**Kick-off memo: glass installation lifting robot**

A tool rental firm wants a machine with which one fitter takes a glass pane from a rack, carries it through a building and sets it in its frame. Today that takes three or four people. Renters get ten minutes of instruction, overload things and lose loose parts.

**Volume and cost:** 150 a year, with a works cost under €6,000.

**Pane handling**
- Panes up to 250 kg, sometimes gripped 50 mm off centre.
- Pane centre from 850 mm or lower to 1,550 mm or higher, raised at 1 m/min or faster.
- Lean the full pane at least 20° back and 8° forward. Lifting and leaning are powered.
- Swing the pane a quarter turn to either side, and turn it fully round in its own plane. Both may be done by hand.

**Getting about**
- Without a pane, it passes a doorway 800 mm wide and 2,000 mm high.
- Parked length is at most 1,750 mm.
- It weighs at most 300 kg ready for work. For the van it may shed pieces of up to 25 kg each, leaving at most 150 kg.
- Floors fall up to 1 in 50. Sites are dusty, with rain splash.
- People lean on the handle with 400 N.

**Power:** no site supply. One charge handles 20 full panes, each raised and lowered a metre.

**Safety**
- It refuses a pane that is too heavy, and any powered move that would tip it.
- If power fails, or any one gripping point lets go, the pane stays up.
- An emergency stop is in reach from the handle and from either edge of the pane.

**Rental life**
- Every fastener that users pull out by hand stays attached to the machine.
- Our customer's workshop can change wearing parts with hand tools and a press.

Processes and suppliers are open. Bring me a layout with the tipping sums first.

## Design

## The pane wants to tip the machine

The pane hangs in front of everything, so each millimetre of reach costs stability. The layout puts the glass 437 mm ahead of the mast. Upright, the pane gives 2,450 N × 0.437 m = 1,070 N m about the front axle, and the gripping head adds about 80. At full height and 8° forward, the pane alone gives 2,450 × 0.638 = 1,560 N m.

Six ballast blocks of 24.5 kg sit on a tray that slides 455 mm out of the chassis rails. They hold 1,444 N × 0.845 m = 1,220 N m with the tray in, and 1,880 N m with it right out. The chassis adds to both, about 420 N m with the tray out.

The blocks are cast steel. In iron they would weigh 22.5 kg and hold 1,720 N m, or 2,140 N m with the chassis. A full pane 8° forward takes 1,730 N m, and 1.25 times that is 2,160 N m.

| Choice | Taken | Rejected, and why |
|---|---|---|
| Counterweight | 147 kg on a sliding tray | Fixed chassis at the full 1,750 mm: the same ballast holds 1,500 N m. Ballast up to the 300 kg limit on the short chassis: 1,409 N m. Both together hold 1,733 N m, less than the tray, and use up both limits |
| Lift | Rope winch | Plain lead screw: at about 35 % efficiency, 2,800 N × 0.02 m/s needs 160 W, against 62 W at the winch motor's shaft |
| Lean | Whole mast, pushed near its foot | Head only: hinge and actuator push the pane forward, at 123 N m for every 50 mm, and a lead must follow the lift |
| Grip | Four battery vacuum lifters | Central pump: hoses cross lift, swivel and head. Two lifters: losing one leaves 250 kg on the other, which would need a test load of 500 kg |

## Leaning the mast

The tilt pivot stands directly over the front axle, so the actuator's force also measures the tipping moment. Its rear pin is a load pin. The controls stop UP and FORWARD at 4.8 kN, or at 8.2 kN (about 1,900 N m upright and 1,820 N m at 8° forward) once a switch finds the tray right out.

The 10 kN actuator works on a lever of 219 to 239 mm, so it gives at least 2,190 N m. Its self-locking screw holds the mast without power. At 1,900 N m the 50 × 4 square mast tube sees 1,900,000 / 8,500 mm³ = 224 MPa at the cable hole in its rear wall, which calls for S355.

Leaned 25° back, the top comes down from 2,076 to 1,965 mm. The mast can therefore be taller than the door.

## Lifting

Pane, head and carriage weigh about 2,800 N. One 5 mm rope of 16 kN gives a factor of 5.7. The 58 mm drum runs through 17 : 64 teeth:

2,800 N × 0.0315 m × 17/64 / 0.9 = 26 N m, against the motor's 35 N m.

At 23 rpm the pane rises 20 mm/s. A load-pressure brake and a spring brake hold it when power goes. The rear sheave's axle is a second load pin: above 275 kg only DOWN works.

The carriage runs on two steel rollers 250 mm apart in height, with acetal pads against side sway.

## Turning by hand

Motors on swivel and head would strain the cost aim, so both turn by hand.

The mast turns on a 40 mm kingpin of 42CrMo4, with 1,900,000 / 6,280 mm³ = 303 MPa at the tipping limit. With 13 kN on each of two PTFE bushes and friction of 0.1, swinging an upright pane takes about 52 N m, plus 10 N m on the thrust ring.

Sideways, the track is the weak dimension. The stub axles pull out 80 mm a side, so the pane hangs 57 mm outside the wheel's centre instead of 137 mm. A sprung bolt keeps the swivel locked unless a level switch finds the mast plumb (3° along, 2° across) and the load is allowed.

The head locks every 45°. A pane 50 mm off centre puts 123 N m / 0.104 m = 1.2 kN on its 10 mm plunger. The head shaft's 30 mm stub carries 573 N m at 216 MPa, hence 42CrMo4 again.

## Making 150 a year

This volume doesn't repay press tools or dies. Sawn tube and laser-cut plate are welded in jigs, and bearing seats are bored or reamed afterwards.

| Pieces | Material | Process and what it asks |
|---|---|---|
| Rails, mast, crossbar, uprights | S355 | Sawn hollow section, drilled |
| Tray walls, cradle cheeks, carriage cheeks, swivel discs | S355 | Laser-cut flat plate |
| Top beam | S355, 4 mm | Folded in two halves, welded along the top |
| Winch frame | S235 | Laser plate, welded, then bored |
| Box, lid | DC01, 1.5 mm | Folded, corners welded |
| Sheaves, rollers, stub axles | C45 | Turned |
| Kingpin, head shaft | 42CrMo4 | Turned from heat-treated bar |
| Gears | 42CrMo4 | Turned and hobbed |
| Ballast | Cast steel | Sand cast, 2° draft, nesting |
| Winch cover | PA12 | Powder printed |
| Pads, guides | Acetal | Laser cut or turned |

Actuator, gear motor, lifters, wheels, castors, bearings, bushes, lock pins and switches are bought.

## Leads across a moving joint

Each lifter has its own battery, pump and alarm, so no lead crosses the lift or the head. Three leads cross tilt and swivel together, in a 460 mm loop between two clips. The clips stand at most about 320 mm apart in permitted poses.

The pendant carries a stop button on a 3.7 m spiral lead, and a second stop is on the battery box.

## Assembly and workshop access

1. Weld and bore the cradle, cross tube and turntable while they are small, then complete and coat the frames.
2. Fit tray, castors, wheels and tiller, then actuator, tilt post and battery box.
3. Lower the mast into the post and bolt on the winch.
4. Slide the carriage down the mast, fit the top beam and reeve the rope.
5. Load the ballast, hang the lifters, and set the load limits with test weights.

Rope, pads, rollers and wheels come off with hand tools; bushes and bearings need a press. The lid's cable clip must be unscrewed before the lid comes off.

## Check against the brief

| Target | Verdict |
|---|---|
| 250 kg pane | Met by calculation with the tray right out; about 235 kg upright with it in, to be tested |
| Height range | Met: 760 to 1,748 mm between limit switches |
| 1 m/min | Met: 1.2 m/min |
| 20° back, 8° forward, full pane | Back met, 25°. Forward met by calculation with the tray right out: at full height 250 kg to 8°, and 230 kg to the full 10°. At 8° the pane gives 2,450 × 0.638 = 1,560 N m, head and carriage about 150 and the mast about 20, in all 1,730 N m. The limit there is 8.2 kN × 0.222 m = 1,820 N m, and ballast and chassis hold about 2,300 N m, 1.26 times as much |
| Quarter turn, full turn | Met: ±90° and 360°. A full pane swings sideways only with tray and both stub axles right out, and with its lower edge above the wheels. **Missed** for an off-centre pane, which must be steadied before its plunger is pulled: a self-locking worm gear with a hand crank must take over that job, at some cost and weight but without moving the glass forward, and its place at the head is to be worked out |
| Doorway | Met: 678 mm wide with the head turned upright, 1,965 mm high leaned back |
| Parked length | Met: 1,556 mm, tiller upright |
| Mass | Met by design: 277 kg, 130 kg without ballast, blocks 24.5 kg; to be weighed. A sand casting can come out more than the spare 2 % too heavy, so the pattern must be trimmed after the first castings, and every block weighed: none may pass 25 kg. That leaves 20 kg for the changes, as the machine without ballast may reach 150 kg |
| Floor 1 in 50 | To be tested. Swivelled and fully extended, it should tip at 3.6° or slightly more with the pane at the top. This is the thinnest margin, so carry the pane low. Wheels much further out would get in the way of the sideways glass, so for work at height the tray must get a pull-out prop on each side, to be worked out for a push on the raised glass |
| 400 N on the handle | Met: 278 N across the tiller × 815 mm / 1,870 mm³ = 121 MPa, where S355 yields at 355 MPa |
| 20 panes a charge | To be tested: 20 × (100 s × 6.5 A + 30 s × 7.5 A) / 3,600 = 4.9 Ah of 9 Ah. The controls' 1.3 A add 0.9 Ah over those moves, and lead-acid gives only about 60 % of its rating, 5.4 Ah, in an hour's discharge. So the real currents, and the controls' draw between panes, must be worked out first, and larger batteries fitted if these don't suffice |
| Refuses overload and tipping | **Missed** if ballast is left off after the van: the limits count on all six blocks. With two missing and the tray right out, 1,880 × 4/6 + 420 = 1,670 N m is less than the limit of 1,820 N m. A switch at the top block of each stack must block UP, FORWARD and the swivel until all six are in; its lead can run with the tiller stop's, and is to be worked out. The rest is to be tested, once the limits are set |
| Power lost | Met: self-locking screw, two brakes, lifters on their own batteries |
| One grip lost | **Missed** on margin, and to be tested: with the lifters pinned closest together, the worst remaining one takes its third, 83 kg, and about 53 kg from the off-centre pane's twist. These 136 kg are over its 120 kg working load but under its 240 kg test load. That is a factor of 1.8 where vacuum lifting asks for 2, so lifters tested to at least 2 × 136 = 272 kg are needed, and have yet to be found |
| Stops in reach | Met with the pendant in hand or parked on the tiller, **missed** at the handle while it is at the pane; the box's stop is too far from the handle. The tiller must get a stop of its own, on a lead that allows for the tray's 455 mm and the tiller's swing; its path past the ballast is to be worked out |
| Captive fasteners | **Missed:** all 13 lock pins have wire lanyards, but the four star knobs can be screwed right out, and aren't tied. They need lanyards too, on rings that turn in a groove, so that the wire doesn't wind up; groove and ring are to be worked out. Seven of the pins' wires, at tiller, crossbar and uprights, end on bare steel, and need a welded eye each |
| Workshop repair | Met by layout; the swivel's two bushes sit above a closed post, so they also need an internal puller |
| Dust and splash | To be tested; the battery box needs open vents |
| Cost | Not costed: parts and hours have yet to be priced against the €6,000. Tube and plate, only two drives and bought lifters serve it |

The model that follows doesn't have these changes yet. Please hold back its release until cost, batteries, lifters, props, worm gear, tiller stop, ballast switches, the knobs' lanyards and the eyes for the pins' wires are settled.

design.py (build123d, millimetres) builds the pieces and their assembly, and ends with product, the parts list, where each made piece names the folder of its shop programs. Its other words: bodies: what moves as one, the first standing still; joins: how the copies of a body hold; joints: a tree, each at 0 in the pose drawn; stops: copies that meet at the end of a range; loops: pins that close a linkage; couples: gears, screws, belts and cables; followers: pushed along until they touch; rolls: how it runs on the floor; cables: drawn only; order: each copy with the way it comes from, and how far; show: about six seconds of the product at work; along: threaded on before the wire is fixed; bends: pressed aside as the other moves; carries: the load of its use; yearly: how many are made in a year; spec: the ratings, loads, sizes and flows of such a product; drives: what moves each axis; tools: tool points with their payload. Part 1 of 6:

FILE: design.py
"""Glass installation robot for panes of 250 kg: electric tilt and lift, hand swivel and head rotation, four battery vacuum lifters."""

from math import acos, asin, atan2, copysign, cos, degrees, hypot, pi, radians, sin, tan

from build123d import *


X, Y, Z = Vector(1, 0, 0), Vector(0, 1, 0), Vector(0, 0, 1)
UP, DOWN = (Align.CENTER, Align.CENTER, Align.MIN), (Align.CENTER, Align.CENTER, Align.MAX)
SIDES = (-1, 1)  # right, left
CLEAR = {3: 3.4, 5: 5.5, 6: 6.6, 8: 9, 10: 11}  # clearance holes by thread
SUNK_D = 11.2  # countersink for M5 to ISO 10642
LEAD = 0.5  # lead-in chamfer
WELD_FIT = 0.25  # play of a piece that is put through another and welded
FORK_PLAY = 0.4  # taken off a sleeve or stack that slides into a painted fork; its screw draws the fork shut
PRESS_FIT = 0.02  # taken off a seat for a bearing's outer ring
RUN_FIT = 0.04  # taken off a shaft that runs in a bush
BUSH_FIT = 0.06  # wrapped bushes to ISO 3547 come so much over their H7 seat
PIN_HOLE = {8: 8.2, 10: 10.2}  # for lock pins and index plungers
PIN_FREE = 2.5  # added to a pin's hole in a piece that a knob presses aside
PIN_HANDLE = 22
TRACK_PIN, UPRIGHT_PIN, CROSS_PIN, RAIL_PIN, TILLER_PIN = (8, 45), (8, 45), (8, 50), (10, 60), (10, 65)  # ball lock pins: diameter, grip

# Front frame
RAIL, RAIL_WALL, RAIL_Y, RAIL_Z, RAIL_REAR, RAIL_FRONT, RAIL_CAP_T = 50, 4, 230, 275, -640, 52, 3
RAIL_TOP, RAIL_LOW, RAIL_IN, RAIL_OUT = RAIL_Z + RAIL / 2, RAIL_Z - RAIL / 2, RAIL_Y - RAIL / 2, RAIL_Y + RAIL / 2
RAIL_PIN_X, RAIL_PIN_PITCH, RAIL_KNOB_X = -540, 65, -422
RAIL_PINS_X = (RAIL_PIN_X, RAIL_PIN_X + RAIL_PIN_PITCH)
AXLE_Z, AXLE, AXLE_WALL, AXLE_HALF, AXLE_KNOB_Y = 180, 40, 4, 258, 220
TRACK_PIN_Y, TRACK_STEP = 190, 80
TRACK_SWITCH_Y = 92  # in the back of the axle tube; the stub axle's inner end uncovers it when right out
CATCH_X, CATCH_D, CATCH_PIN, CATCH_THREAD, CATCH_TRAVEL = -622, 12, 6, 20, 6  # index plunger M12x1.5 under the left rail; it stops the tray right in and right out
CATCH_BOSS_L = CATCH_THREAD - RAIL_WALL + 0.5
SENSOR_D, SENSOR_NUT, TRAY_SWITCH_X, TRAY_SWITCH_L = 12, (17, 4), -378, 22  # M12x1; the tip of the left spigot uncovers the switch at its last step
LANYARD_AT, LANYARD_TAB, ANCHOR_Y = (sum(RAIL_PINS_X) / 2, 290), (12, 5.3, 2), 124
GUSSET_T, GUSSET_IN = 6, 243
FRONT_BAR_X, FRONT_BAR_Z, FRONT_BAR_H = 42, 247, 50
BAR, BAR_WALL, TIE_X = 20, 2, -38
BOSS_D, BOSS_H, KNOB_STUD = 20, 10, 20
TILT_Z, TILT_PIN, CRADLE_IN, CRADLE_T = 290, 20, 29, 6
CRADLE_STOPS = ((48, 63), (-73, 36))  # from the tilt pivot; they catch the empty mast while the actuator is unpinned
STOP_PAD, STOP_PAD_Z = (30, 15, 40), 357  # on the back of the post, it meets the rear stop at 29 degrees
SLEEVE_D, SLEEVE_WALL = 12, 1.8  # spacer tube on M8 bolts
BRACKET_XS, BRACKET_W, BRACKET_L, BRACKET_T, BRACKET_HOLES_Y = (-440, -200), 40, 125, 6, (100, 180)  # under the battery box

# Cross member and tilt actuator
CROSS_X, CROSS_Z, CROSS, CROSS_WALL, CROSS_END_T = -525, 245, 40, 4, 6
EYE_REAR, EYE_FRONT, EYE_PIN, EYE_W, LUG_IN, LUG_T = (-490, 283), (-58, 522), 12, 27, 14, 6
LUG_HOLE, LUG_HOLE_AT, LOAD_PIN_HEAD = 8, (6, -34), (26, 36)  # the rear eye's pin measures the actuator's pull; its peg in the lug's hole keeps it square to the load
ACTUATOR_CLOSED, ACTUATOR_STROKE, ROD_D = 386, 150, 25
ACTUATOR_GEARS, ACTUATOR_GUIDE, ACTUATOR_NOSE, ACTUATOR_MOTOR = 185, 228, 312, (-45, -4)

# Ballast tray and ballast
TRAY_REAR, TRAY_T, TRAY_IN, TRAY_BAR_X, TRAY_BAR_Z = -1000, 5, 75, -675, 268
TRAY_STEPS = 7  # the tray pulls out of the rails by pin pitches
TRAY_TRAVEL = TRAY_STEPS * RAIL_PIN_PITCH
SPIGOT, SPIGOT_WALL, SPIGOT_REAR, SPIGOT_FRONT = 40, 3, -690, RAIL_FRONT - 4  # slides in the rail
PAD_T, PAD_WINDOW, DECK_T, DECK_FRONT, DECK_WINDOW = 10, 70, 6, -815, 80  # windows
BALLAST_X, BALLAST_Y, BALLAST_PITCH, BALLAST_NEST = -845, 165, 64, 5
BALLAST_L, BALLAST_W, BALLAST_RIM_W, BALLAST_RIM_T, BALLAST_OVER = 282, 160, 184, 15, 392
GRIP_SLOT_L, GRIP_SLOT_W, GRIP_SLOT_X, DRAFT = 120, 26, 163, 2

# Wheels and castors
TYRE_D, TYRE_W, RIM_D, WHEEL_Y, HUB_L = 360, 72, 284, 300, 60
WHEEL_BEARING = (25, 47, 12, 32)  # 6005: bore, outside, width, inner ring
STUB, STUB_INNER_Y, STUB_TURNED = 30, 25, HUB_L + 3.5
STUB_L = WHEEL_Y + HUB_L / 2 - 0.5 - STUB_INNER_Y
STUB_GROOVE = (11, TRACK_STEP + 10.4, 3)  # width, length, depth; the knob's stud runs in it and ends the travel
STUB_GROOVE_AT = AXLE_KNOB_Y - TRACK_STEP / 2 - STUB_INNER_Y
CASTOR_X, CASTOR_Y, CASTOR_D, CASTOR_W, CASTOR_H, CASTOR_TRAIL = -925, 195, 200, 50, 235, 55
CASTOR_PLATE, CASTOR_HOLES, CASTOR_T, CASTOR_HUB, CASTOR_CROWN = (140, 110), (105, 80), 4, 59, 18  # plate 140 x 110 to EN 12532

# Tiller
TILLER_PIVOT, TILLER_ANGLE, TILLER_BOLT_AT = (-955, 400), 46, 145
TILLER_STOP, TILLER_STOP_T = (22, 57), 8
TILLER_CHEEK_IN, TILLER_T, TILLER_TOP, TILLER_COVER_T = 25, 5, 508, 3
TILLER_NOSE_X, TILLER_NOSE_R, TILLER_SLOPE = -925, 25, 68
TILLER_BASE_REAR, TILLER_BASE_W, TILLER_BOLTS_X, TILLER_BOLT_Y = -1018, 124, (-975, -850), 48
SOCKET, SOCKET_FROM, SOCKET_TO = 35, -22, 175
TILLER, TILLER_FROM, TILLER_TO, HANDLE_AT, HANDLE_D, HANDLE_L, GRIP_L = 30, 85, 1020, 995, 22, 400, 155
THIN_WALL, TILLER_SLEEVE_D = 2, 20
TILLER_LOCK_OFF = (SOCKET + TILLER_PIN[0]) / 2 + 0.5
TILLER_LOCK = (-TILLER_LOCK_OFF, TILLER_LOCK_OFF / tan(radians(90 - TILLER_ANGLE) / 2))  # one pin holds the tiller down or upright

# Battery box
BOX_REAR, BOX_FRONT, BOX_IN, BOX_W, BOX_H, SHEET, SHEET_R = -507, 50, 58, 200, 127, 1.5, 1.5
BOX_L, BOX_X, BOX_Y, BOX_FLOOR = BOX_FRONT - BOX_REAR, (BOX_FRONT + BOX_REAR) / 2, BOX_IN + BOX_W / 2, RAIL_TOP + SHEET
SEAL_W, SEAL_T, SEAL_FREE, CORNER_GAP = 10, 2.8, 4, 0.2  # the lid's seal is squeezed by three tenths
LID_SKIRT, LID_PLAY, LID_TOP = 20, 0.3, RAIL_TOP + BOX_H + SEAL_T + SHEET
PANEL_FRONT, PANEL_WINDOW = -387, (56, 160)  # the switch panel is bonded over a window in the lid
LID_SCREW_Z, LID_SCREWS_Y, LID_SIDE_X, FRONT_SCREW_Z = 419, (BOX_Y - 57, BOX_Y + 57), -360, 397
POWER_GX, SIGNAL_GX, GX_PLAY = 20, 16, 0.2  # round sockets GX20 and GX16
GX = {POWER_GX: (13, 13.5, 46), SIGNAL_GX: (11.5, 12, 40)}  # before and behind the panel's back, and the plug's end
SWITCH_HOLE, CLINCH_HOLE, STANDOFF_D = 22.3, {5: 6.4, 6: 8.7}, 4.2  # 22 mm switch to IEC 60947-5-1, clinch nuts, M3 standoff
TILT_SOCKET, PENDANT_SOCKET, LIFT_SOCKET = (-215, 345), (-182, 365), (-148, 345)  # x, z on the inner wall
CHARGE_AT, LOAD_SOCKET = (210, 335), (172, 335)  # y, z on the rear wall
STOP_AT, TRAY_SOCKET, TRACK_SOCKET = (-400, 385), (-350, 335), (-315, 335)  # x, z on the outer wall
ROPE_SOCKET, LIMIT_SOCKET, SWIVEL_SOCKET = (-258, 385), (-225, 385), (-192, 385)  # x, z on the outer wall
KEY_AT, GAUGE_AT, GAUGE_CUT = (-455, 222), (-455, 100), (46, 20)
BATTERY_X, BATTERY_L, BATTERY_W, BATTERY_H, STRAP_W, STRAP_FOOT = -90, 151, 65, 94, 40, 22
VENT, VENT_PITCH, VENTS, VENT_Z = (40, 5), 50, 4, 418.5  # through outer wall and lid above the batteries: 7.8 cm2, where EN 62485-2 asks for 1.2
INLETS_AT, INLET_PITCH = (18, 135), (20, 50)  # four such slots in the floor let air in and water out
FOAM_T, FOAM_FREE = 8, 12  # squeezed by a third
STRAP_IN = BATTERY_W + 0.5
STUD_Y, BATTERY_Z, BATTERY_TRAY_H = STRAP_IN + SHEET + 13, BOX_FLOOR + SHEET, 20
BOARD_X, BOARD_L, BOARD_W, BOARD_T, BOARD_HOLES, STANDOFF_H = -320, 290, 140, 2.4, (280, 130), 12
FUSES_AT, FUSE_PEG = ((84, 42), (8, 1), (76, 1)), 2.4  # the holders of the blade fuses stand on pegs
BATTERY_POST_X, BATTERY_POST_Y, POLE_PITCH, TERMINAL_MOUTH = 12 - BATTERY_L / 2, 22, 5.08, 4
STOP_DEPTH, KEY_DEPTH = 47, 45
TERMINALS = {
    "pendant": (-62, -63), "tilt": (18, -63), "lift": (72.5, -63), "load": (-124, 63), "rope": (-106, 63), "tray": (-88, 63), "track": (-70, 63),
    "gauge": (-54, 63), "stop": (-41, 63), "limit": (-21, 63), "swivel": (19, 63), "charge": (41, 63), "battery": (88, 63),
}

# Tilt post and turntable; from here on, sizes hold with the mast upright
TILT_POSE, TILT_FORWARD, TILT_BACK = -2, 10, -25
MAST, MAST_WALL, MAST_TOP = 50, 4, 2005
DISC_D, DISC_T, DISC_Z, THRUST_T, THRUST_D = 210, 8, 556, 2, 74
TABLE_Z = DISC_Z + DISC_T + THRUST_T
MAST_Z = TABLE_Z + DISC_T
PIVOT_SLEEVE_L, PIVOT_SLEEVE_R, TILT_BUSH = 2 * CRADLE_IN - 3.8, 1, (20, 23, 16.5, 30)  # bush: bore, outside, length, flange
POST_Z, POST_DRAIN_AT = TILT_Z + MAST / 2, 12  # the post stands on its solid pivot sleeve, and drains at the back
SWIVEL_BUSH, SWIVEL_BLOCK_Z, SWIVEL_LIP_D, SWIVEL_LIP_Z = (40, 44, 40), 436, 49, TABLE_Z - 0.5
FOOT_TOP, FOOT_RELIEF = 690, (36, 3)  # the mast's foot is solid bar, bored for the kingpin
KINGPIN_OVER, KINGPIN_HOLES, MAST_PIN = 20, (6, 8, 24), (16, 70)  # the kingpin reaches up the foot, past the spring pin that holds it
INDEX_R, INDEX_HOLE, INDEX_SUNK, SWIVEL_RANGE = 85, 10.5, 12.5, 90
KEEPER_R, KEEPER_D, KEEPER_L, KEEPER_PLAY, KEEPER_OVERRUN = 58, 16, 10.4, 0.4, 0.1
SWITCH_BOSS_L, SWIVEL_SWITCH_L, SWIVEL_SWITCH_OUT = 12, 30, 3  # under the middle index hole
LATCH_TILT, LATCH_R, LATCH_W, LATCH_T, LATCH_TAB, LATCH_PLAY = -3.5, 56, 10, 4, (-40, -24), 1.25  # leaning back further locks the swivel
LATCH_Y, LATCH_NOTCH_X, LATCH_SLOT_X = LUG_IN + LUG_T + 0.5, -75, (-94, -65)
BOLT_AT, BOLT_PIN, BOLT_HOLE, BOLT_TRAVEL = (-40, 56), 10, 12, 8  # a sprung bolt holds the swivel straight ahead until its solenoid draws it
SOLENOID_THREAD, SOLENOID_D, SOLENOID_L = 16, 32, 55  # M16x1.5
LEVEL_R, LEVEL_ANGLE, LEVEL_BOX, LEVEL_PITCH, LEVEL_FOOT_T, LEVEL_GLAND = 90, 45, (24, 28, 14), 42, 4, 6  # level switch under the lower disc, outside the keeper's way
PLUNGER_THREAD, PLUNGER_TRAVEL, PLUNGER_GAP, PLUNGER_BOSS_D, PLUNGER_BOSS_L = 26, 8, 1, 28, 25  # index plunger M16x1.5 with a 10 mm pin
MAST_HOLE, MAST_HOLE_Z = 14, 1692
GROMMET_HOLE, GROMMET_Z, SENSOR_LEAD = 10, 715, 4  # the rope pin's lead comes down inside the mast and leaves at the back, between the lower guides
MAST_DRAIN, MAST_DRAIN_AT = 6, (-14, 12)  # on the mast's left side and under the winch post

# Service loop of the three leads to the mast; its places are measured outward from the mast's axis, rearward, and up
LOOP_ANGLE, LOOP_DIP = 105, 45  # it bows out to the left over the lid, and leaves the mast's clip downward
CLIP_D, CLIP_W, CLIP_T, CLIP_BEND, CLIP_HOLE, CLIP_SCREW_AT, CLIP_END = 12, 12, 0.8, 1.5, 5.3, 13.5, 19.5  # P-clip 12 x 12 for M5
LINER_T, LINER_W, LINER_LIP, LINER_RUN, LINER_ARC = 1.5, 14.4, 0.8, 5.9, 289  # its rubber
CLIP_AXIS, CLIP_LEGS, CLIP_WASHER = CLIP_D / 2 + LINER_T + CLIP_T, 2 * CLIP_T + 0.2, (10, 5, 1)
LID_CLIP, MAST_CLIP = (165, 68, LID_TOP + CLIP_AXIS), (135, 30, 620)
LOOP_BOW = ((275, 66, 440, 0), (350, 56, 510, 90))  # place and slope, as it hangs with the mast straight ahead
LOOP_LEADS = {"Lift": (-2.5, 0), "Limit": (3.5, 0), "Rope": (1.3, 3.8)}  # from the clip's axis; the three fill it
LOOP_BRACKET_W, LOOP_BRACKET_T = 18, 6

# Winch
WINCH_POST, WINCH_POST_WALL, WINCH_POST_X, WINCH_POST_TOP = 35, 3, -119.5, 1133
BRACE_IN, BRACE_T, BRACE_TOP, BRACE_FOOT, STITCH_FROM, STITCH_PITCH, STITCHES = 8, 4, 992, 66, 124, 32, 9
BRACE_PAD_W, BRACE_PAD_T = 44, 8  # leads the braces' thrust to the mast's corners
WINCH_FACE = WINCH_POST_X - WINCH_POST / 2
WINCH_REAR, WINCH_LOW, WINCH_TOP, WINCH_IN, WINCH_T, WINCH_BASE_T, WINCH_BOLTS_Z = -268, 1002, 1122, 40, 6, 8, (1018, 1085)
WINCH_OUT = WINCH_IN + WINCH_T
DRUM_X, DRUM_Z, DRUM_D, DRUM_FLANGE, DRUM_FROM, DRUM_TO, DRUM_FLANGE_T = -214, 1057, 58, 90, -30, 32, 5  # 12.5 rope diameters, class M2 of ISO 4308
ROPE, ROPE_TURNS, DRUM_PIN_AT = 5, 7, 16
ROPE_FIRST, ROPE_SLOT, ROPE_SLOT_W = DRUM_FROM + DRUM_FLANGE_T + ROPE / 2, (20, 70), 6  # the rope's end leaves through a slot in the flange
TAIL_R, TAIL_END = (DRUM_D + ROPE_SLOT_W) / 2, 150
CLAMP_ANGLE, CLAMP_SIZE, CLAMP_PITCH, KEY_HOLE = 110, (28, 20, 4), 14, 6  # a plate and two screws at 2 N m clamp it there with 800 N, behind four dead turns
LEAF_T, LEAF_R, LEAF_W, LEAF_OVER, LEAF_FREE, LEAF_PRESS = 0.8, 3.2, 48, 12, 8, 0.2  # a leaf keeps the turns tight when the rope is slack
LEAF_SCREWS = [(s * 29, z) for s in SIDES for z in (-22, 14)]  # y, and height from the drum
MODULE, WHEEL_TEETH, PINION_TEETH, BACKLASH, MESH_ANGLE, GEAR_FACE = 1.5, 64, 17, 0.1, 37, 20  # greased, under the cover
CENTRES = MODULE * (WHEEL_TEETH + PINION_TEETH) / 2
PINION_AT = (CENTRES * cos(radians(MESH_ANGLE)), CENTRES * sin(radians(MESH_ANGLE)))  # from the drum
DRUM_BUSH, PINION_BUSH, PINION_BUSH_INNER = (22, 25, 15, 32), (14, 16, 12, 22), (14, 16, 15)
DRUM_BOSS_D, DRUM_BOSS_L, PINION_BOSS_D, PINION_BOSS_L = 34, 13.5, 26, 31  # they hold the bushes over their whole length
SHAFT_HEAD, SHAFT_SOCKET = -WINCH_IN - DRUM_BOSS_L - 1.8, (6, 8)  # a hexagon socket drives the limit switch
LIMIT_BOX, LIMIT_SCREWS, LIMIT_FOOT_T, LIMIT_GLAND = (-48, 24, 24, 60), [(-38, s * 33) for s in SIDES], 4, 14  # rear, front, half width and depth
GEAR_FROM, GEAR_TO, GEAR_HUB, GEAR_KEY, GEAR_KEY_AT = 48, 75, 38, (6, 25, 3.5), 61  # DIN 6885 key: width, length, depth in the shaft
COUPLING_D, COUPLING_FROM, COUPLING_TO, MOTOR_KEY, PINION_KEY_AT, MOTOR_KEY_AT = 26, -41, 14.5, (5, 25, 3), 1, -27
MOTOR_D, MOTOR_L, MOTOR_PILOT, MOTOR_PCD, MOTOR_GLAND = 62, 165, 28, 42, 125
END_WASHER_D, END_WASHER_T = 42, 4
COVER_H, COVER_WALL, COVER_FLOOR, WINCH_R = 32, 2.5, 10.5, 8
COVER_SCREWS = [(x - DRUM_X, z - DRUM_Z) for x in (WINCH_REAR + WINCH_R, WINCH_FACE - WINCH_R) for z in (WINCH_LOW + WINCH_R, WINCH_TOP - WINCH_R)]
PENDANT_Z, PENDANT = 637, (13, 44, 88)
SPIRAL_FROM, SPIRAL_TO, SPIRAL_D, SPIRAL_TURNS = (-164, -35, 352), (-96, -165, 417), 38, 23.75  # the pendant's lead is 3.7 m long, and coils up where it hangs
PENDANT_STOP_AT, PENDANT_POD = 42, (40, 22)  # its stop button stands beside the run buttons

# Top beam, sheaves and rollers
BEAM_TOP, BEAM_REAR, BEAM_FRONT, BEAM_T, BEAM_IN = 2076, -222, 133, 4, 25.5
BEAM_LOW, BEAM_KNEE_X, BEAM_REAR_LOW, BEAM_FRONT_LOW = 1963, -27, 2021, 2027
BEAM_OUT = BEAM_IN + BEAM_T
BEAM_BOLTS_X, BEAM_BOLT_Z, BEAM_BOLT_HOLE = (-12, 12), 1985, 12.1  # fitted shoulder screws
SHEAVES_X, SHEAVE_Z, SHEAVE_PITCH, SHEAVE_D, SHEAVE_W, SHEAVE_GROOVE = (-181, 85), 2032, 70, 78, 23.2, 6  # 14 rope diameters, class M2 of ISO 4308
SHEAVE_AXLE_L = 2 * BEAM_OUT - FORK_PLAY - 0.5
GUARD_OFF, GUARD_W, GUARD_T, GUARD_GAP = 30, 32, 2, 1  # a stirrup closes the groove where the rope runs off, and carries the spacers
BEAM_LEAD_AT = (-118, 2037)  # the rope pin's lead goes in by this hole of the left half
BEARING = (17, 40, 12, 24.4)  # 6203
CIRCLIP_D, CIRCLIP_SLOT, CIRCLIP_T = 42.5, 1.85, 1.75  # DIN 472 40 x 1.75
SHOULDER_BORE, SPACER_D, SPACER_BORE, AXLE_HEAD_D, AXLE_HEAD_T = 35, 22, 17.4, 26, 4
AXLE_WASHER = (23, 8.4, 4)
ROLLER_D, ROLLER_W = 50, 40

# Carriage; heights from the head's axis
HEAD_Z, LIFT_DOWN = 1260, -515
CHEEK_IN, CHEEK_T, CHEEK_LOW, CHEEK_SLOPE = 30.5, 6, -82, ((-22, 205), (81, 134))
CHEEK_OUT = CHEEK_IN + CHEEK_T
ROLLER_X = (MAST + ROLLER_D) / 2
ROLLERS_AT = ((-ROLLER_X, 188), (ROLLER_X, -62))
GUIDE_AT, GUIDE_D, TOP_GUIDE_AT, TOP_GUIDE_D, TOP_GUIDE_BORE = (-ROLLER_X, -62), 48.6, (35.6, 132), 20, SLEEVE_D + 0.25
GUIDE_IN = 14  # the lower guides pass the braces
PADS_Z, PAD_X, PAD_PITCH, PAD_SIZE, PAD_SUNK = (121, -20), -3, 19, (54, 24, 5), 0.8
HUB_BOLTS = ((90, 112), (78, 42), (100, -28))  # the first carries the rope
HUB_SIDE_T, HUB_SIDE_REAR, HUB_PLATE_X, HUB_PLATE_T, HUB_PLATE_LOW, HUB_PLATE_TOP = 8, 62, 122, 10, -45, 85
HUB_D, HUB_REAR, HUB_FRONT, HEAD_BUSH, HEAD_BUSH_REAR = 56, HUB_PLATE_X + HUB_PLATE_T, 207, (35, 39, 26, 47), (35, 39, 30)
HUB_SLEEVE_D, HUB_SLEEVE_PLAY, ROPE_EYE_L, THIMBLE_T, THIMBLE_BORE = 16, 0.2, 80, 9, 16.4  # the rope's eye swivels on a sleeve
INDEX_DISC_D, INDEX_DISC_X, INDEX_DISC_T, HEAD_INDEX_R, HEAD_INDEXES = 244, 200, 6, 104, 8
STEADY_R, STEADY_ANGLE, STEADY_L, STEADY_GAP = 114, 230, 25, 0.5  # a screw set just short of the head plate checks its rocking
STEADY_AT = (STEADY_R * cos(radians(STEADY_ANGLE)), STEADY_R * sin(radians(STEADY_ANGLE)))
MAST_PIN_Z = HEAD_Z + CHEEK_LOW + LIFT_DOWN - MAST_PIN[0] / 2  # the cheeks come down on the ends of the pin
BEAM_SLOPE = (BEAM_REAR_LOW - BEAM_LOW) / (BEAM_KNEE_X - BEAM_REAR)
LIFT_UP = BEAM_LOW + BEAM_SLOPE * (BEAM_KNEE_X + ROLLER_X) - SPACER_D / 2 * hypot(1, BEAM_SLOPE) - HEAD_Z - ROLLERS_AT[0][1]  # the upper roller's spacers meet the beam

# Head
HEAD_PLATE_X, HEAD_PLATE_T, HEAD_PLATE_R, HEAD_WING = 213, 8, 120, (370, 44)
HEAD_HOLES = [(a * 85, b * 30) for a in SIDES for b in SIDES]
HEAD_STUB_D, HEAD_STUB_L, HEAD_FILLET, HEAD_CHAMFER = 30, 40, 2, 2.3  # the stub bears the pane by itself, at 215 MPa
HEAD_COLLAR_D, HEAD_THREAD, HEAD_RELIEF, HEAD_RELIEF_D, HEAD_SOCKET = 50, 32, 5, 16.4, (10, 10)  # M20; a key in its socket holds the shaft while the nut is tightened to 80 N m
CROSSBAR_BOSS_D, CROSSBAR_BOSS_END, CROSSBAR_BOSS_HOLE = 36, 6, 21  # the nut clamps through it
CROSSBAR, CROSSBAR_WALL, CROSSBAR_L, CROSS_SLEEVE, CROSS_SLEEVE_L = 40, 3, 1056, 45, 110
CROSSBAR_X = HEAD_PLATE_X + HEAD_PLATE_T + CROSSBAR / 2
UPRIGHT, UPRIGHT_WALL, UPRIGHT_L, UPRIGHT_Y, PIN_PITCH = 35, 3, 622, 437, 95
UPRIGHT_X = CROSSBAR_X + (CROSS_SLEEVE + UPRIGHT) / 2
LIFTER_Z, LIFTER_SLEEVE, LIFTER_SLEEVE_L = 232, 40, 116
ARM_IN, ARM_T, ARM_R, ARM_REACH, ARM_W, ARM_FLANGE, ARM_HOLE = 48, 4, 8, 116, 136, 32, 8.5
LIFTER_L, LIFTER_W, LIFTER_H, LIFTER_R, LIFTER_BOLTS, LIFTER_LUG = 299, 184, 122, 82, (90, 138), 24
PACK_X, PACK_Z = 72, -72
LIFTER_PADS = [(x, y) for x in (-76, -33, 33, 76) for y in (-33, 33)]
SPRING_D, SPRING_WIRE, SPRING_L, SPRING_FREE, SPRING_COILS = 12.5, 1.6, 16, 19, 4.5
FACE_X = UPRIGHT_X + ARM_REACH + SPRING_L + LIFTER_LUG
PAYLOAD, WINCH_PULL = 250, 3750

# Load chart. Each of the four limits has a trimmer, and is set to 1 % with test weights.
# Weight: the rear sheave's axle measures the rope's pull. Over 275 kg only DOWN works, and the swivel stays locked.
# Forward: the tilt pivot lies over the front axle, so the actuator's pull measures the moment that would tip the machine.
# The board stops UP and FORWARD at 4.8 kN, 1120 N m, or with the tray right out at 8.2 kN, 1820 N m at 8 degrees forward; the ballast then holds 1520 and 2300 N m, at least 1.25 times as much.
#   Straight ahead, tray right out: 250 kg at any height to 8 degrees forward, 230 kg to 10 degrees.
#   Straight ahead, tray further in: 250 kg with the mast leaning back 2 degrees or more, 235 kg upright, 125 kg at any height to 10 degrees forward.
# Sideways: the swivel unlocks, and a swivelled mast hoists, only with the mast within 3 degrees of plumb along the machine and 2 degrees across it.
#   Swivelled, tray and both stub axles right out: 250 kg. At the top it stands a cross slope of 3.6 degrees, at door height 5.
#   Swivelled, any other setting: 125 kg, with the limit at 137 kg. At the top it stands 4.3 degrees.
# So a pane that was taken up sideways is also safe in front, and one that is safe only in front can't be swung round.


# ---------------------------------------------------------------- shapes that many pieces share


def along(point, way, across=None):
    """A place whose z points along way."""
    return Location(Plane(point, z_dir=way) if across is None else Plane(point, x_dir=across, z_dir=way))


def shaped(corners):
    """A flat outline through (x, y), or (x, y, radius) for a rounded corner."""
    with BuildSketch() as outline:
        with BuildLine():
            FilletPolyline(*[c[:2] for c in corners], radius=[c[2] if len(c) > 2 else 0 for c in corners], close=True)
        make_face()
    face = outline.sketch.face()
    return Sketch([face if face.normal_at().Z > 0 else -face])


def square(size, wall, depth=None):
    """The outside of a cold-formed hollow section."""
    with BuildSketch() as outside:
        RectangleRounded(size, depth or size, 1.5 * wall)
    return outside.sketch


def box_tube(size, wall, length, holes=(), depth=None):
    """A hollow section along z. holes: (way, diameter, z) through both walls; with a fourth item, through the wall that way only."""
    with BuildPart() as tube:
        with BuildSketch():
            add(square(size, wall, depth))
            RectangleRounded(size - 2 * wall, (depth or size) - 2 * wall, 0.5 * wall, mode=Mode.SUBTRACT)
        extrude(amount=length)
        for way, d, z, *one_wall in holes:
            with Locations(along((0, 0, z), way)):
                Cylinder(d / 2, 2 * size, align=UP if one_wall else Align.CENTER, mode=Mode.SUBTRACT)
    return tube.part


def plate(outline, thickness, holes=()):
    """A flat piece on z = 0. holes: (diameter, [centres])."""
    with BuildPart() as flat:
        with BuildSketch():
            add(outline)
            for d, centres in holes:
                with Locations(*centres):
                    Circle(d / 2, mode=Mode.SUBTRACT)
        extrude(amount=thickness)
    return flat.part


def rectangle(x0, x1, y0, y1, r=0):
    return shaped([(x0, y0, r), (x1, y0, r), (x1, y1, r), (x0, y1, r)])


def disc(d):
    with BuildSketch() as outline:
        Circle(d / 2)
    return outline.sketch


def revolved(corners):
    """A round piece about z from its half section (radius, z)."""
    with BuildPart() as round_piece:
        with BuildSketch(Plane.XZ):
            add(shaped(corners))
        revolve(axis=Axis.Z)
    return round_piece.part


def ring(outside, bore, length, lead=0):
    with BuildPart() as sleeve:
        Cylinder(outside / 2, length, align=UP)
        Hole(bore / 2)
        if lead:
            chamfer(sleeve.edges().filter_by(GeomType.CIRCLE), lead)
    return sleeve.part


def fork_sleeve(outside, bore, length):
    """It slides sideways into a fork, led in by the chamfers on its rims."""
    with BuildPart() as sleeve:
        Cylinder(outside / 2, length, align=UP)
        chamfer(sleeve.edges().filter_by(GeomType.CIRCLE), LEAD)
        Hole(bore / 2)
    return sleeve.part


def key_socket(flats, depth):
    """The room that a hexagon broach and its pilot drill leave under z = 0."""
    with BuildPart() as room:
        with Locations((0, 0, -depth)):
            add(hexagon(flats, depth))
        Cylinder(flats / 2 + 0.1, depth + 2, align=DOWN)
    return room.part


def flange(width, height, t, r):
    """A right-angle bend and its leg: it starts at the origin, leaves along x and rises to z = height."""
    with BuildPart() as bend:
        with BuildSketch(Plane.XZ):
            with BuildLine():
                RadiusArc((0, 0), (r + t, r + t), -(r + t))
                Polyline((r + t, r + t), (r + t, height), (r, height), (r, r + t))
                RadiusArc((r, r + t), (0, t), r)
                Line((0, t), (0, 0))
            make_face()
        extrude(amount=width / 2, both=True)
    return bend.part


def tray(length, width, height, turns=(0, 90, 180, 270)):
    """A floor of sheet with walls bent up at the sides named by turns: 0 is +x, 90 is +y. Four walls meet edge to edge."""
    # The corners are welded shut and dressed, but drawn as folded
    zone = SHEET + SHEET_R
    with BuildPart() as folded:
        Box(length - 2 * zone, width - 2 * zone, SHEET, align=UP)
        for turn in turns:
            out, span = (length, width) if turn % 180 == 0 else (width, length)
            with Locations(Rot(0, 0, turn) * Pos(out / 2 - zone, 0, 0)):
                add(flange(span - 2 * zone, height, SHEET, SHEET_R))
                if len(turns) == 4:
                    with Locations((SHEET_R + SHEET / 2, 0, zone)):
                        Box(SHEET, span - 2 * (SHEET + CORNER_GAP), height - zone, align=UP)
    return folded.part


def gear_outline(teeth):
    """Involute teeth of 20 degrees, the first on +x."""
    pitch = MODULE * teeth / 2
    base, tip, root = pitch * cos(radians(20)), pitch + MODULE, pitch - 1.25 * MODULE
    involute = lambda r: tan(acos(base / r)) - acos(base / r)
    half = lambda r: (pi * MODULE / 2 - BACKLASH) / (2 * pitch) + involute(pitch) - involute(max(r, base))
    polar = lambda r, a: (r * cos(a), r * sin(a))
    neck = root + 0.3 * MODULE
    start = max(base, neck)
    radii = [start + (tip - start) * k / 4 for k in range(5)]
    foot = half(start) + 0.3 * MODULE / root
    with BuildLine() as tooth:
        for s in SIDES:
            Spline(*[polar(r, s * half(r)) for r in radii])
            TangentArc(polar(root, s * foot), polar(neck, s * half(start)), tangent=(s * sin(s * foot), -s * cos(s * foot)))
            if start > neck:
                Line(polar(neck, s * half(start)), polar(start, s * half(start)))
        Line(polar(tip, -half(tip)), polar(tip, half(tip)))
        Line(polar(root, foot), polar(root, 2 * pi / teeth - foot))
    return Face(Wire([edge.rotate(Axis.Z, 360 * k / teeth) for k in range(teeth) for edge in tooth.edges()]))


def keyway(key, shaft, z):
    """The pocket for a parallel key on the +x side of a shaft along z."""
    with BuildPart() as pocket:
        with BuildSketch(Plane((shaft / 2 - key[2], 0, z), x_dir=Z, z_dir=X)):
            SlotOverall(key[1], key[0])
        extrude(amount=key[0])
    return pocket.part


def keyway_top(key, shaft):
    return shaft / 2 - key[2] + key[0] + 0.3


# ---------------------------------------------------------------- front frame


def make_rail():
    """Both rails are alike; in the right one, the holes for catch and tray switch are drains."""
    pins = [(X, PIN_HOLE[10], x - RAIL_REAR) for x in RAIL_PINS_X]
    below = [(-Y, d, x - RAIL_REAR, "one wall") for d, x in ((CLEAR[10], RAIL_KNOB_X), (CATCH_D + 0.5, CATCH_X), (SENSOR_D, TRAY_SWITCH_X))]
    with BuildPart() as rail:
        add(box_tube(RAIL, RAIL_WALL, RAIL_FRONT - RAIL_REAR, pins + below))
        with Locations(along((0, LANYARD_AT[1] - RAIL_Z, LANYARD_AT[0] - RAIL_REAR), X)):
            Hole(2.5)
    return rail.part


def make_rail_cap():
    return plate(square(RAIL - RAIL_WALL, RAIL_WALL), RAIL_CAP_T)


def make_axle_tube():
    pins = [(Y, PIN_HOLE[8], AXLE_HALF + s * TRACK_PIN_Y) for s in SIDES]
    knobs = [(-X, CLEAR[10], AXLE_HALF + s * AXLE_KNOB_Y, "one wall") for s in SIDES]
    switches = [(-Y, SENSOR_D, AXLE_HALF + s * TRACK_SWITCH_Y, "one wall") for s in SIDES]
    return box_tube(AXLE, AXLE_WALL, 2 * AXLE_HALF, pins + knobs + switches)


def make_front_bar():
    return box_tube(FRONT_BAR_H, BAR_WALL, 2 * RAIL_IN, [(Y, 5, RAIL_IN + s * ANCHOR_Y, "one wall") for s in SIDES], depth=BAR)


def make_tie_bar():
    return box_tube(BAR, BAR_WALL, 2 * GUSSET_IN)


def make_axle_gusset():
    top = RAIL_LOW - AXLE_Z
    with BuildPart() as gusset:
        with BuildSketch():
            add(shaped([(-110, top), (-110, top - 10, 4), (-30, -30, 12), (30, -30, 12), (RAIL_FRONT, top - 10, 4), (RAIL_FRONT, top)]))
            add(square(AXLE + WELD_FIT, AXLE_WALL), mode=Mode.SUBTRACT)
        extrude(amount=GUSSET_T)
    return gusset.part


def make_cradle_cheek():
    low, front, rear = AXLE_Z + AXLE / 2 - TILT_Z, FRONT_BAR_X - BAR / 2, TIE_X + BAR / 2
    bar_top, tie_top = FRONT_BAR_Z + FRONT_BAR_H / 2 - TILT_Z, RAIL_LOW - TILT_Z
    outline = shaped([(-20, low), (20, low), (front, low + 18), (front, bar_top + 2), (60, 4, 10), (65, 84, 18), (-20, 93, 90), (-66, 70, 30), (-94, 36, 14), (rear, tie_top + 2), (rear, low + 26)])
    return plate(outline, CRADLE_T, [(TILT_PIN, [(0, 0)]), (CLEAR[8], CRADLE_STOPS)])


def make_knob_boss():
    return ring(BOSS_D, 10, BOSS_H)


def make_catch_boss():
    return ring(BOSS_D, CATCH_D, CATCH_BOSS_L)


def make_box_bracket():
    return plate(rectangle(-BRACKET_W / 2, BRACKET_W / 2, -BRACKET_L, 0, 3), BRACKET_T, [(CLEAR[6], [(0, y - RAIL_IN) for y in BRACKET_HOLES_Y])])


def bolt_sleeve(length):
    return ring(SLEEVE_D, SLEEVE_D - 2 * SLEEVE_WALL, length)


def make_stop_sleeve():
    return fork_sleeve(SLEEVE_D, SLEEVE_D - 2 * SLEEVE_WALL, 2 * CRADLE_IN - FORK_PLAY)


def make_cross_member():
    return box_tube(CROSS, CROSS_WALL, 2 * (RAIL_IN - CROSS_END_T))


def make_cross_end():
    outline = shaped([(-26, -24, 6), (26, -24, 6), (68, 12, 8), (68, 48, 8), (-34, 48, 8), (-34, 0, 8)])
    return plate(outline, CROSS_END_T, [(PIN_HOLE[10], [(x - CROSS_X, RAIL_Z - CROSS_Z) for x in RAIL_PINS_X])])


def make_rear_lug():
    front, top = CROSS_X + CROSS / 2 - EYE_REAR[0], CROSS_Z + CROSS / 2 - EYE_REAR[1]
    outline = shaped([(front - 33, top), (front, top), (front, top - 33), (24, top - 33, 8), (20, 20, 18), (-14, 18, 14), (front - 33, top + 8)])
    return plate(outline, LUG_T, [(EYE_PIN, [(0, 0)]), (LUG_HOLE, [LUG_HOLE_AT])])


def stub_axle_end():
    """The turned end: shoulder, journal for the 6005 bearings and thread."""
    with BuildPart() as end:
        with Locations((0, 0, STUB_L - STUB_TURNED)):
            Cylinder(STUB / 2 - 0.5, STUB_TURNED - HUB_L + 0.5, align=UP)
            Cylinder(WHEEL_BEARING[0] / 2 - 0.005, STUB_TURNED, align=UP)
        chamfer(end.edges().sort_by(Axis.Z)[-1], 1)
        with Locations((0, 0, STUB_L)):
            Hole(5, 22)
    return end.part


def make_stub_axle():
    with BuildPart() as axle:
        Box(STUB, STUB, STUB_L - STUB_TURNED, align=UP)
        fillet(axle.edges().filter_by(Axis.Z), 2)
        add(stub_axle_end())
        with Locations(*[along((0, 0, TRACK_PIN_Y - out - STUB_INNER_Y), Y) for out in (0, TRACK_STEP)]):
            Hole((TRACK_PIN[0] + PIN_FREE) / 2)
        add(keyway(STUB_GROOVE, STUB, STUB_GROOVE_AT), mode=Mode.SUBTRACT)
    return axle.part


def make_wheel_spacer():
    return ring(WHEEL_BEARING[0] + 5, WHEEL_BEARING[0] + 1, HUB_L - 2 * WHEEL_BEARING[2])


# ---------------------------------------------------------------- ballast tray and tiller


def tray_wall(front):
    """A side of the tray, from its rear top corner; it reaches down to the castor's pad."""
    pad, low = TRAY_T + CASTOR_PLATE[0], CASTOR_H - RAIL_TOP
    return [(0, 0), (0, low), (pad, low), (pad + 10, -RAIL), (front - TRAY_REAR, -RAIL), (front - TRAY_REAR, 0)]


def make_tray_side():
    return plate(shaped(tray_wall(RAIL_REAR)), TRAY_T)


def make_tray_inner():
    return plate(shaped([(max(x, TRAY_T), z) for x, z in tray_wall(TRAY_BAR_X - BAR / 2)]), TRAY_T)


def make_tray_back():
    half = RAIL_OUT - TRAY_T
    return plate(rectangle(-half, half, CASTOR_H - RAIL_TOP, 0), TRAY_T)


def make_castor_pad():
    holes = [(a * CASTOR_HOLES[0] / 2, b * CASTOR_HOLES[1] / 2) for a in SIDES for b in SIDES]
    inner = TRAY_IN + TRAY_T - CASTOR_Y
    with BuildSketch() as outline:
        add(rectangle(-CASTOR_PLATE[0] / 2, CASTOR_PLATE[0] / 2, inner, RAIL_OUT - TRAY_T - CASTOR_Y))
        with Locations((0, (inner - CASTOR_PLATE[1] / 2) / 2)):
            SlotOverall(PAD_WINDOW + 20, PAD_WINDOW / 2, mode=Mode.SUBTRACT)
    return plate(outline.sketch, PAD_T, [(10, holes), (PAD_WINDOW, [(0, 0)])])


def tiller_bolts(x0):
    return [(x - x0, s * TILLER_BOLT_Y) for x in TILLER_BOLTS_X for s in SIDES]


def make_deck():
    rear = TRAY_REAR + TRAY_T
    return plate(rectangle(0, DECK_FRONT - rear, -TRAY_IN, TRAY_IN), DECK_T, [(CLEAR[8], tiller_bolts(rear)), (DECK_WINDOW, [(sum(TILLER_BOLTS_X) / 2 - rear, 0)])])


def make_tray_bar():
    return box_tube(BAR, BAR_WALL, 2 * RAIL_Y - SPIGOT)


def make_tray_spigot():
    pins = [(X, RAIL_PIN[0] + PIN_FREE, RAIL_PIN_X + k * RAIL_PIN_PITCH - SPIGOT_REAR) for k in range(TRAY_STEPS + len(RAIL_PINS_X))]
    catches = [(-Y, CATCH_PIN + PIN_FREE, CATCH_X + out - SPIGOT_REAR, "one wall") for out in (0, TRAY_TRAVEL)]
    return box_tube(SPIGOT, SPIGOT_WALL, SPIGOT_FRONT - SPIGOT_REAR, pins + catches)


def make_ballast():
    """It hangs by the underside of its rim, z = 0, and its foot nests in the block below."""
    end, side, neck = BALLAST_OVER / 2, BALLAST_RIM_W / 2, BALLAST_L / 2 + 8
    rim = shaped([(a * x, a * y, r) for a in SIDES for x, y, r in ((neck, -side, 40), (end, 10 - side, 16), (end, side - 10, 16), (neck, side, 40))])
    with BuildPart() as block:
        extrude(rim, amount=BALLAST_RIM_T, taper=DRAFT)
        with BuildSketch():
            RectangleRounded(BALLAST_L, BALLAST_W, 10)
        extrude(amount=BALLAST_RIM_T - BALLAST_PITCH - BALLAST_NEST, taper=DRAFT)
        fillet(block.edges().group_by(Axis.Z)[0], 3)
        fillet(block.edges().group_by(Axis.Z)[-1], 3)
        fillet(block.faces().filter_by(Plane.XY).sort_by(Axis.Z)[1].inner_wires()[0].edges(), 3)
        with BuildSketch(Plane.XY.offset(BALLAST_RIM_T - BALLAST_NEST)):
            RectangleRounded(BALLAST_L - 1, BALLAST_W - 1, 9)
        extrude(amount=BALLAST_NEST, taper=-20, mode=Mode.SUBTRACT)
        fillet(block.faces().filter_by(Plane.XY).sort_by(Axis.Z)[-2].edges(), 2.5)
        with BuildSketch():
            with GridLocations(2 * GRIP_SLOT_X, 0, 2, 1):
                RectangleRounded(GRIP_SLOT_W, GRIP_SLOT_L, 10)
        extrude(amount=BALLAST_RIM_T, taper=-2 * DRAFT, mode=Mode.SUBTRACT)
    return block.part


def make_tiller_base():
    return plate(rectangle(0, DECK_FRONT - TILLER_BASE_REAR, -TILLER_BASE_W / 2, TILLER_BASE_W / 2, 10), TILLER_T, [(CLEAR[8], tiller_bolts(TILLER_BASE_REAR))])


def tiller_slope(off, z):
    """The point at height z on the cheek's sloping front, moved outward by off; from the tiller's pivot."""
    a, r = radians(TILLER_SLOPE), TILLER_NOSE_R + off
    x0, z0 = TILLER_NOSE_X + r * sin(a), TILLER_TOP - TILLER_NOSE_R + r * cos(a)
    return (x0 + (z0 - z) / tan(a) - TILLER_PIVOT[0], z - TILLER_PIVOT[1])


def make_tiller_cheek():
    low, top = RAIL_TOP + TILLER_T, TILLER_TOP - TILLER_PIVOT[1]
    outline = shaped([(-58, low - TILLER_PIVOT[1]), tiller_slope(0, low), (*tiller_slope(0, TILLER_TOP), TILLER_NOSE_R), (-62, top, 78)])
    return plate(outline, TILLER_T, [(EYE_PIN, [(0, 0)]), (PIN_HOLE[10], [TILLER_LOCK])])


def make_tiller_stop():
    return plate(rectangle(-TILLER_CHEEK_IN, TILLER_CHEEK_IN, *TILLER_STOP), TILLER_STOP_T)


def make_tiller_cover():
    t, low = TILLER_COVER_T, RAIL_TOP + TILLER_T + 3
    start, top, foot = SOCKET / 2, TILLER_TOP - TILLER_PIVOT[1], tiller_slope(0, low)
    toe = (foot[0] + t * sin(radians(TILLER_SLOPE)), foot[1] + t * cos(radians(TILLER_SLOPE)))
    section = shaped([(start, top), (*tiller_slope(0, TILLER_TOP), TILLER_NOSE_R), foot, toe, (*tiller_slope(t, TILLER_TOP + t), TILLER_NOSE_R + t), (start, top + t)])
    with BuildPart() as cover:
        extrude(section, amount=TILLER_CHEEK_IN + TILLER_T - 2, both=True)
    return cover.part


def make_tiller_socket():
    holes = [(Y, TILLER_SLEEVE_D + WELD_FIT, 0), (X, CLEAR[8], TILLER_BOLT_AT)]
    return box_tube(SOCKET, THIN_WALL, SOCKET_TO - SOCKET_FROM, [(way, d, z - SOCKET_FROM) for way, d, z in holes])


def make_tiller_sleeve():
    return ring(TILLER_SLEEVE_D, EYE_PIN, 2 * TILLER_CHEEK_IN - 0.6)


def make_tiller():
    return box_tube(TILLER, THIN_WALL, TILLER_TO - TILLER_FROM, [(X, SLEEVE_D + WELD_FIT, TILLER_BOLT_AT - TILLER_FROM), (Y, HANDLE_D + WELD_FIT, HANDLE_AT - TILLER_FROM - 5)])


def make_tiller_boss():
    return bolt_sleeve(TILLER)  # the bolt draws the socket's walls onto it


def make_handle_bar():
    return ring(HANDLE_D, HANDLE_D - 2 * THIN_WALL, HANDLE_L)


# ---------------------------------------------------------------- battery box


def board_holes():
    return [(a * BOARD_HOLES[0] / 2, b * BOARD_HOLES[1] / 2) for a in (-1, 0, 1) for b in SIDES]

def lid_screws():
    """Where the lid's screws cross the outside of the box, and the way out."""
    ends = [((x, y, LID_SCREW_Z), way) for x, way in ((BOX_FRONT, X), (BOX_REAR, -X)) for y in LID_SCREWS_Y]
    return ends + [((LID_SIDE_X, BOX_Y + s * BOX_W / 2, LID_SCREW_Z), s * Y) for s in SIDES]


def wall_sockets():
    """Each socket's name, its size, where it crosses the outside of the box, and the way out."""
    inner = [(name, POWER_GX, (x, BOX_IN, z), -Y) for name, (x, z) in (("Tilt", TILT_SOCKET), ("Lift", LIFT_SOCKET), ("Pendant", PENDANT_SOCKET))]
    rear = [("Charge", POWER_GX, (BOX_REAR, *CHARGE_AT), -X), ("Load", SIGNAL_GX, (BOX_REAR, *LOAD_SOCKET), -X)]
    outer = (("Tray", TRAY_SOCKET), ("Track", TRACK_SOCKET), ("Rope", ROPE_SOCKET), ("Limit", LIMIT_SOCKET), ("Swivel", SWIVEL_SOCKET))
    return inner + rear + [(name, SIGNAL_GX, (x, BOX_IN + BOX_W, z), Y) for name, (x, z) in outer]


def vent_row():
    with BuildSketch() as row:
        with GridLocations(VENT_PITCH, 0, VENTS, 1):
            SlotOverall(*VENT)
    return row.sketch


def make_box():
    """Air comes in through the floor, and takes the batteries' gas out at the top of the outer wall."""
    holes = [(CLINCH_HOLE[6], (x, y, RAIL_TOP), Z) for x in BRACKET_XS for y in BRACKET_HOLES_Y]
    holes += [(STANDOFF_D, (BOARD_X + x, BOX_Y + y, RAIL_TOP), Z) for x, y in board_holes()]
    holes += [(5, (BATTERY_X, BOX_Y + s * STUD_Y, RAIL_TOP), Z) for s in SIDES]
    holes += [(size + GX_PLAY, at, way) for _, size, at, way in wall_sockets()]
    holes += [(SWITCH_HOLE, (STOP_AT[0], BOX_IN + BOX_W, STOP_AT[1]), Y), (CLINCH_HOLE[5], (BOX_FRONT, BOX_Y, FRONT_SCREW_Z), X)]
    holes += [(CLINCH_HOLE[5], at, way) for at, way in lid_screws()]
    with BuildPart() as box:
        add(tray(BOX_L, BOX_W, BOX_H))
        for d, at, way in holes:
            with Locations(along(Vector(at) - (BOX_X, BOX_Y, RAIL_TOP), way)):
                Cylinder(d / 2, 4 * SHEET, mode=Mode.SUBTRACT)
        with BuildSketch(Plane((BATTERY_X - BOX_X, BOX_W / 2, VENT_Z - RAIL_TOP), x_dir=X, z_dir=Y)):
            add(vent_row())
        extrude(amount=2 * SHEET, both=True, mode=Mode.SUBTRACT)
        with BuildSketch():
            with Locations((INLETS_AT[0] - BOX_X, INLETS_AT[1] - BOX_Y)):
                with GridLocations(*INLET_PITCH, 2, 2):
                    SlotOverall(*VENT, rotation=90)
        extrude(amount=SHEET, mode=Mode.SUBTRACT)
    return box.part


def make_box_lid():
    """Drawn upside down, turned over about x."""
    over = 2 * (SHEET + LID_PLAY)
    clip = Vector(LID_CLIP[0], LID_CLIP[1] + CLIP_SCREW_AT).rotate(Axis.Z, LOOP_ANGLE)
    with BuildPart() as lid:
        add(tray(BOX_L + over, BOX_W + over, LID_SKIRT))
        for (x, y, z), way in lid_screws():
            with Locations(along((x - BOX_X, BOX_Y - y, LID_TOP - z), way)):
                Cylinder(CLEAR[5] / 2, 4 * SHEET, mode=Mode.SUBTRACT)
        with BuildSketch():
            with Locations((KEY_AT[0] - BOX_X, BOX_Y - (KEY_AT[1] + GAUGE_AT[1]) / 2)):
                RectangleRounded(*PANEL_WINDOW, 5)
            with Locations((clip.X - BOX_X, BOX_Y - clip.Y)):
                Circle(CLINCH_HOLE[5] / 2)
        extrude(amount=SHEET, mode=Mode.SUBTRACT)
        with BuildSketch(Plane((BATTERY_X - BOX_X, -BOX_W / 2, LID_TOP - VENT_Z), x_dir=X, z_dir=Y)):
            add(vent_row())
        extrude(amount=2 * SHEET, both=True, mode=Mode.SUBTRACT)
    return lid.part


def make_lid_seal():
    with BuildSketch() as frame:
        RectangleRounded(BOX_L, BOX_W, 1)
        RectangleRounded(BOX_L - 2 * SEAL_W, BOX_W - 2 * SEAL_W, 3, mode=Mode.SUBTRACT)
    return plate(frame.sketch, SEAL_FREE)


def make_switch_panel():
    with BuildSketch() as outline:
        add(rectangle(BOX_REAR + SHEET_R, PANEL_FRONT, BOX_IN + SHEET_R, BOX_IN + BOX_W - SHEET_R, 2))
        with Locations(GAUGE_AT):
            RectangleRounded(*GAUGE_CUT, 1, mode=Mode.SUBTRACT)
    return plate(outline.sketch, SHEET, [(SWITCH_HOLE, [KEY_AT])])


def make_battery_strap():
    top, foot, t, r = BATTERY_H + FOAM_T, STRAP_IN + STRAP_FOOT, SHEET, SHEET_R
    half = [(foot, 0), (foot, t), (STRAP_IN + t, t, r), (STRAP_IN + t, top + t, r + t)]
    under = [(STRAP_IN, top, r), (STRAP_IN, 0, r + t)]
    flip = lambda corners: [(-c[0], *c[1:]) for c in corners[::-1]]
    with BuildPart() as strap:
        with BuildSketch(Plane.YZ):
            add(shaped(half + flip(half) + flip(under) + under))
        extrude(amount=STRAP_W / 2, both=True)
        with GridLocations(0, 2 * STUD_Y, 1, 2):
            Hole(CLEAR[5] / 2)
    return strap.part


def make_battery_tray():
    with BuildPart() as cradle:
        add(tray(BATTERY_L + 2 * SHEET + 0.4, 2 * (STRAP_IN + STRAP_FOOT), BATTERY_TRAY_H, (0, 180)))
        with GridLocations(0, 2 * STUD_Y, 1, 2):
            Hole(CLEAR[5] / 2)
    return cradle.part


def make_battery_foam():
    return plate(rectangle(-STRAP_W / 2, STRAP_W / 2, 3 - BATTERY_W, BATTERY_W - 3, 2), FOAM_FREE)


def make_relay_board():
    return plate(rectangle(-BOARD_L / 2, BOARD_L / 2, -BOARD_W / 2, BOARD_W / 2), BOARD_T, [(3.2, board_holes()), (FUSE_PEG, FUSES_AT)])


# ---------------------------------------------------------------- tilt post, turntable and mast


def make_tilt_post():
    """Butt welded through its whole wall at both ends; the rated pane, swung sideways, bends it at 130 MPa."""
    return box_tube(MAST, MAST_WALL, SWIVEL_BLOCK_Z - POST_Z, [(-X, MAST_DRAIN, POST_DRAIN_AT, "one wall")])


def make_stop_pad():
    with BuildPart() as pad:
        Box(*STOP_PAD)
    return pad.part


def pivot_sleeve(section):
    with BuildPart() as sleeve:
        extrude(section, amount=PIVOT_SLEEVE_L)
        Hole(TILT_BUSH[1] / 2)
        chamfer(sleeve.edges().filter_by(GeomType.CIRCLE).filter_by(lambda edge: abs(2 * edge.radius - TILT_BUSH[1]) < 0.01), LEAD)
    return sleeve.part


def make_pivot_sleeve():
    """The foot of the tilt post, from square bar: the bushes bear in solid steel."""
    return pivot_sleeve(rectangle(-MAST / 2, MAST / 2, -MAST / 2, MAST / 2, PIVOT_SLEEVE_R))


def swivel_block(section):
    with BuildPart() as block:
        extrude(section, amount=DISC_Z - SWIVEL_BLOCK_Z)
        Cylinder(SWIVEL_LIP_D / 2, SWIVEL_LIP_Z - SWIVEL_BLOCK_Z, align=UP)
        Hole(SWIVEL_BUSH[1] / 2)
        chamfer(block.edges().group_by(Axis.Z)[-1].sort_by(SortBy.RADIUS)[0], LEAD)
    return block.part
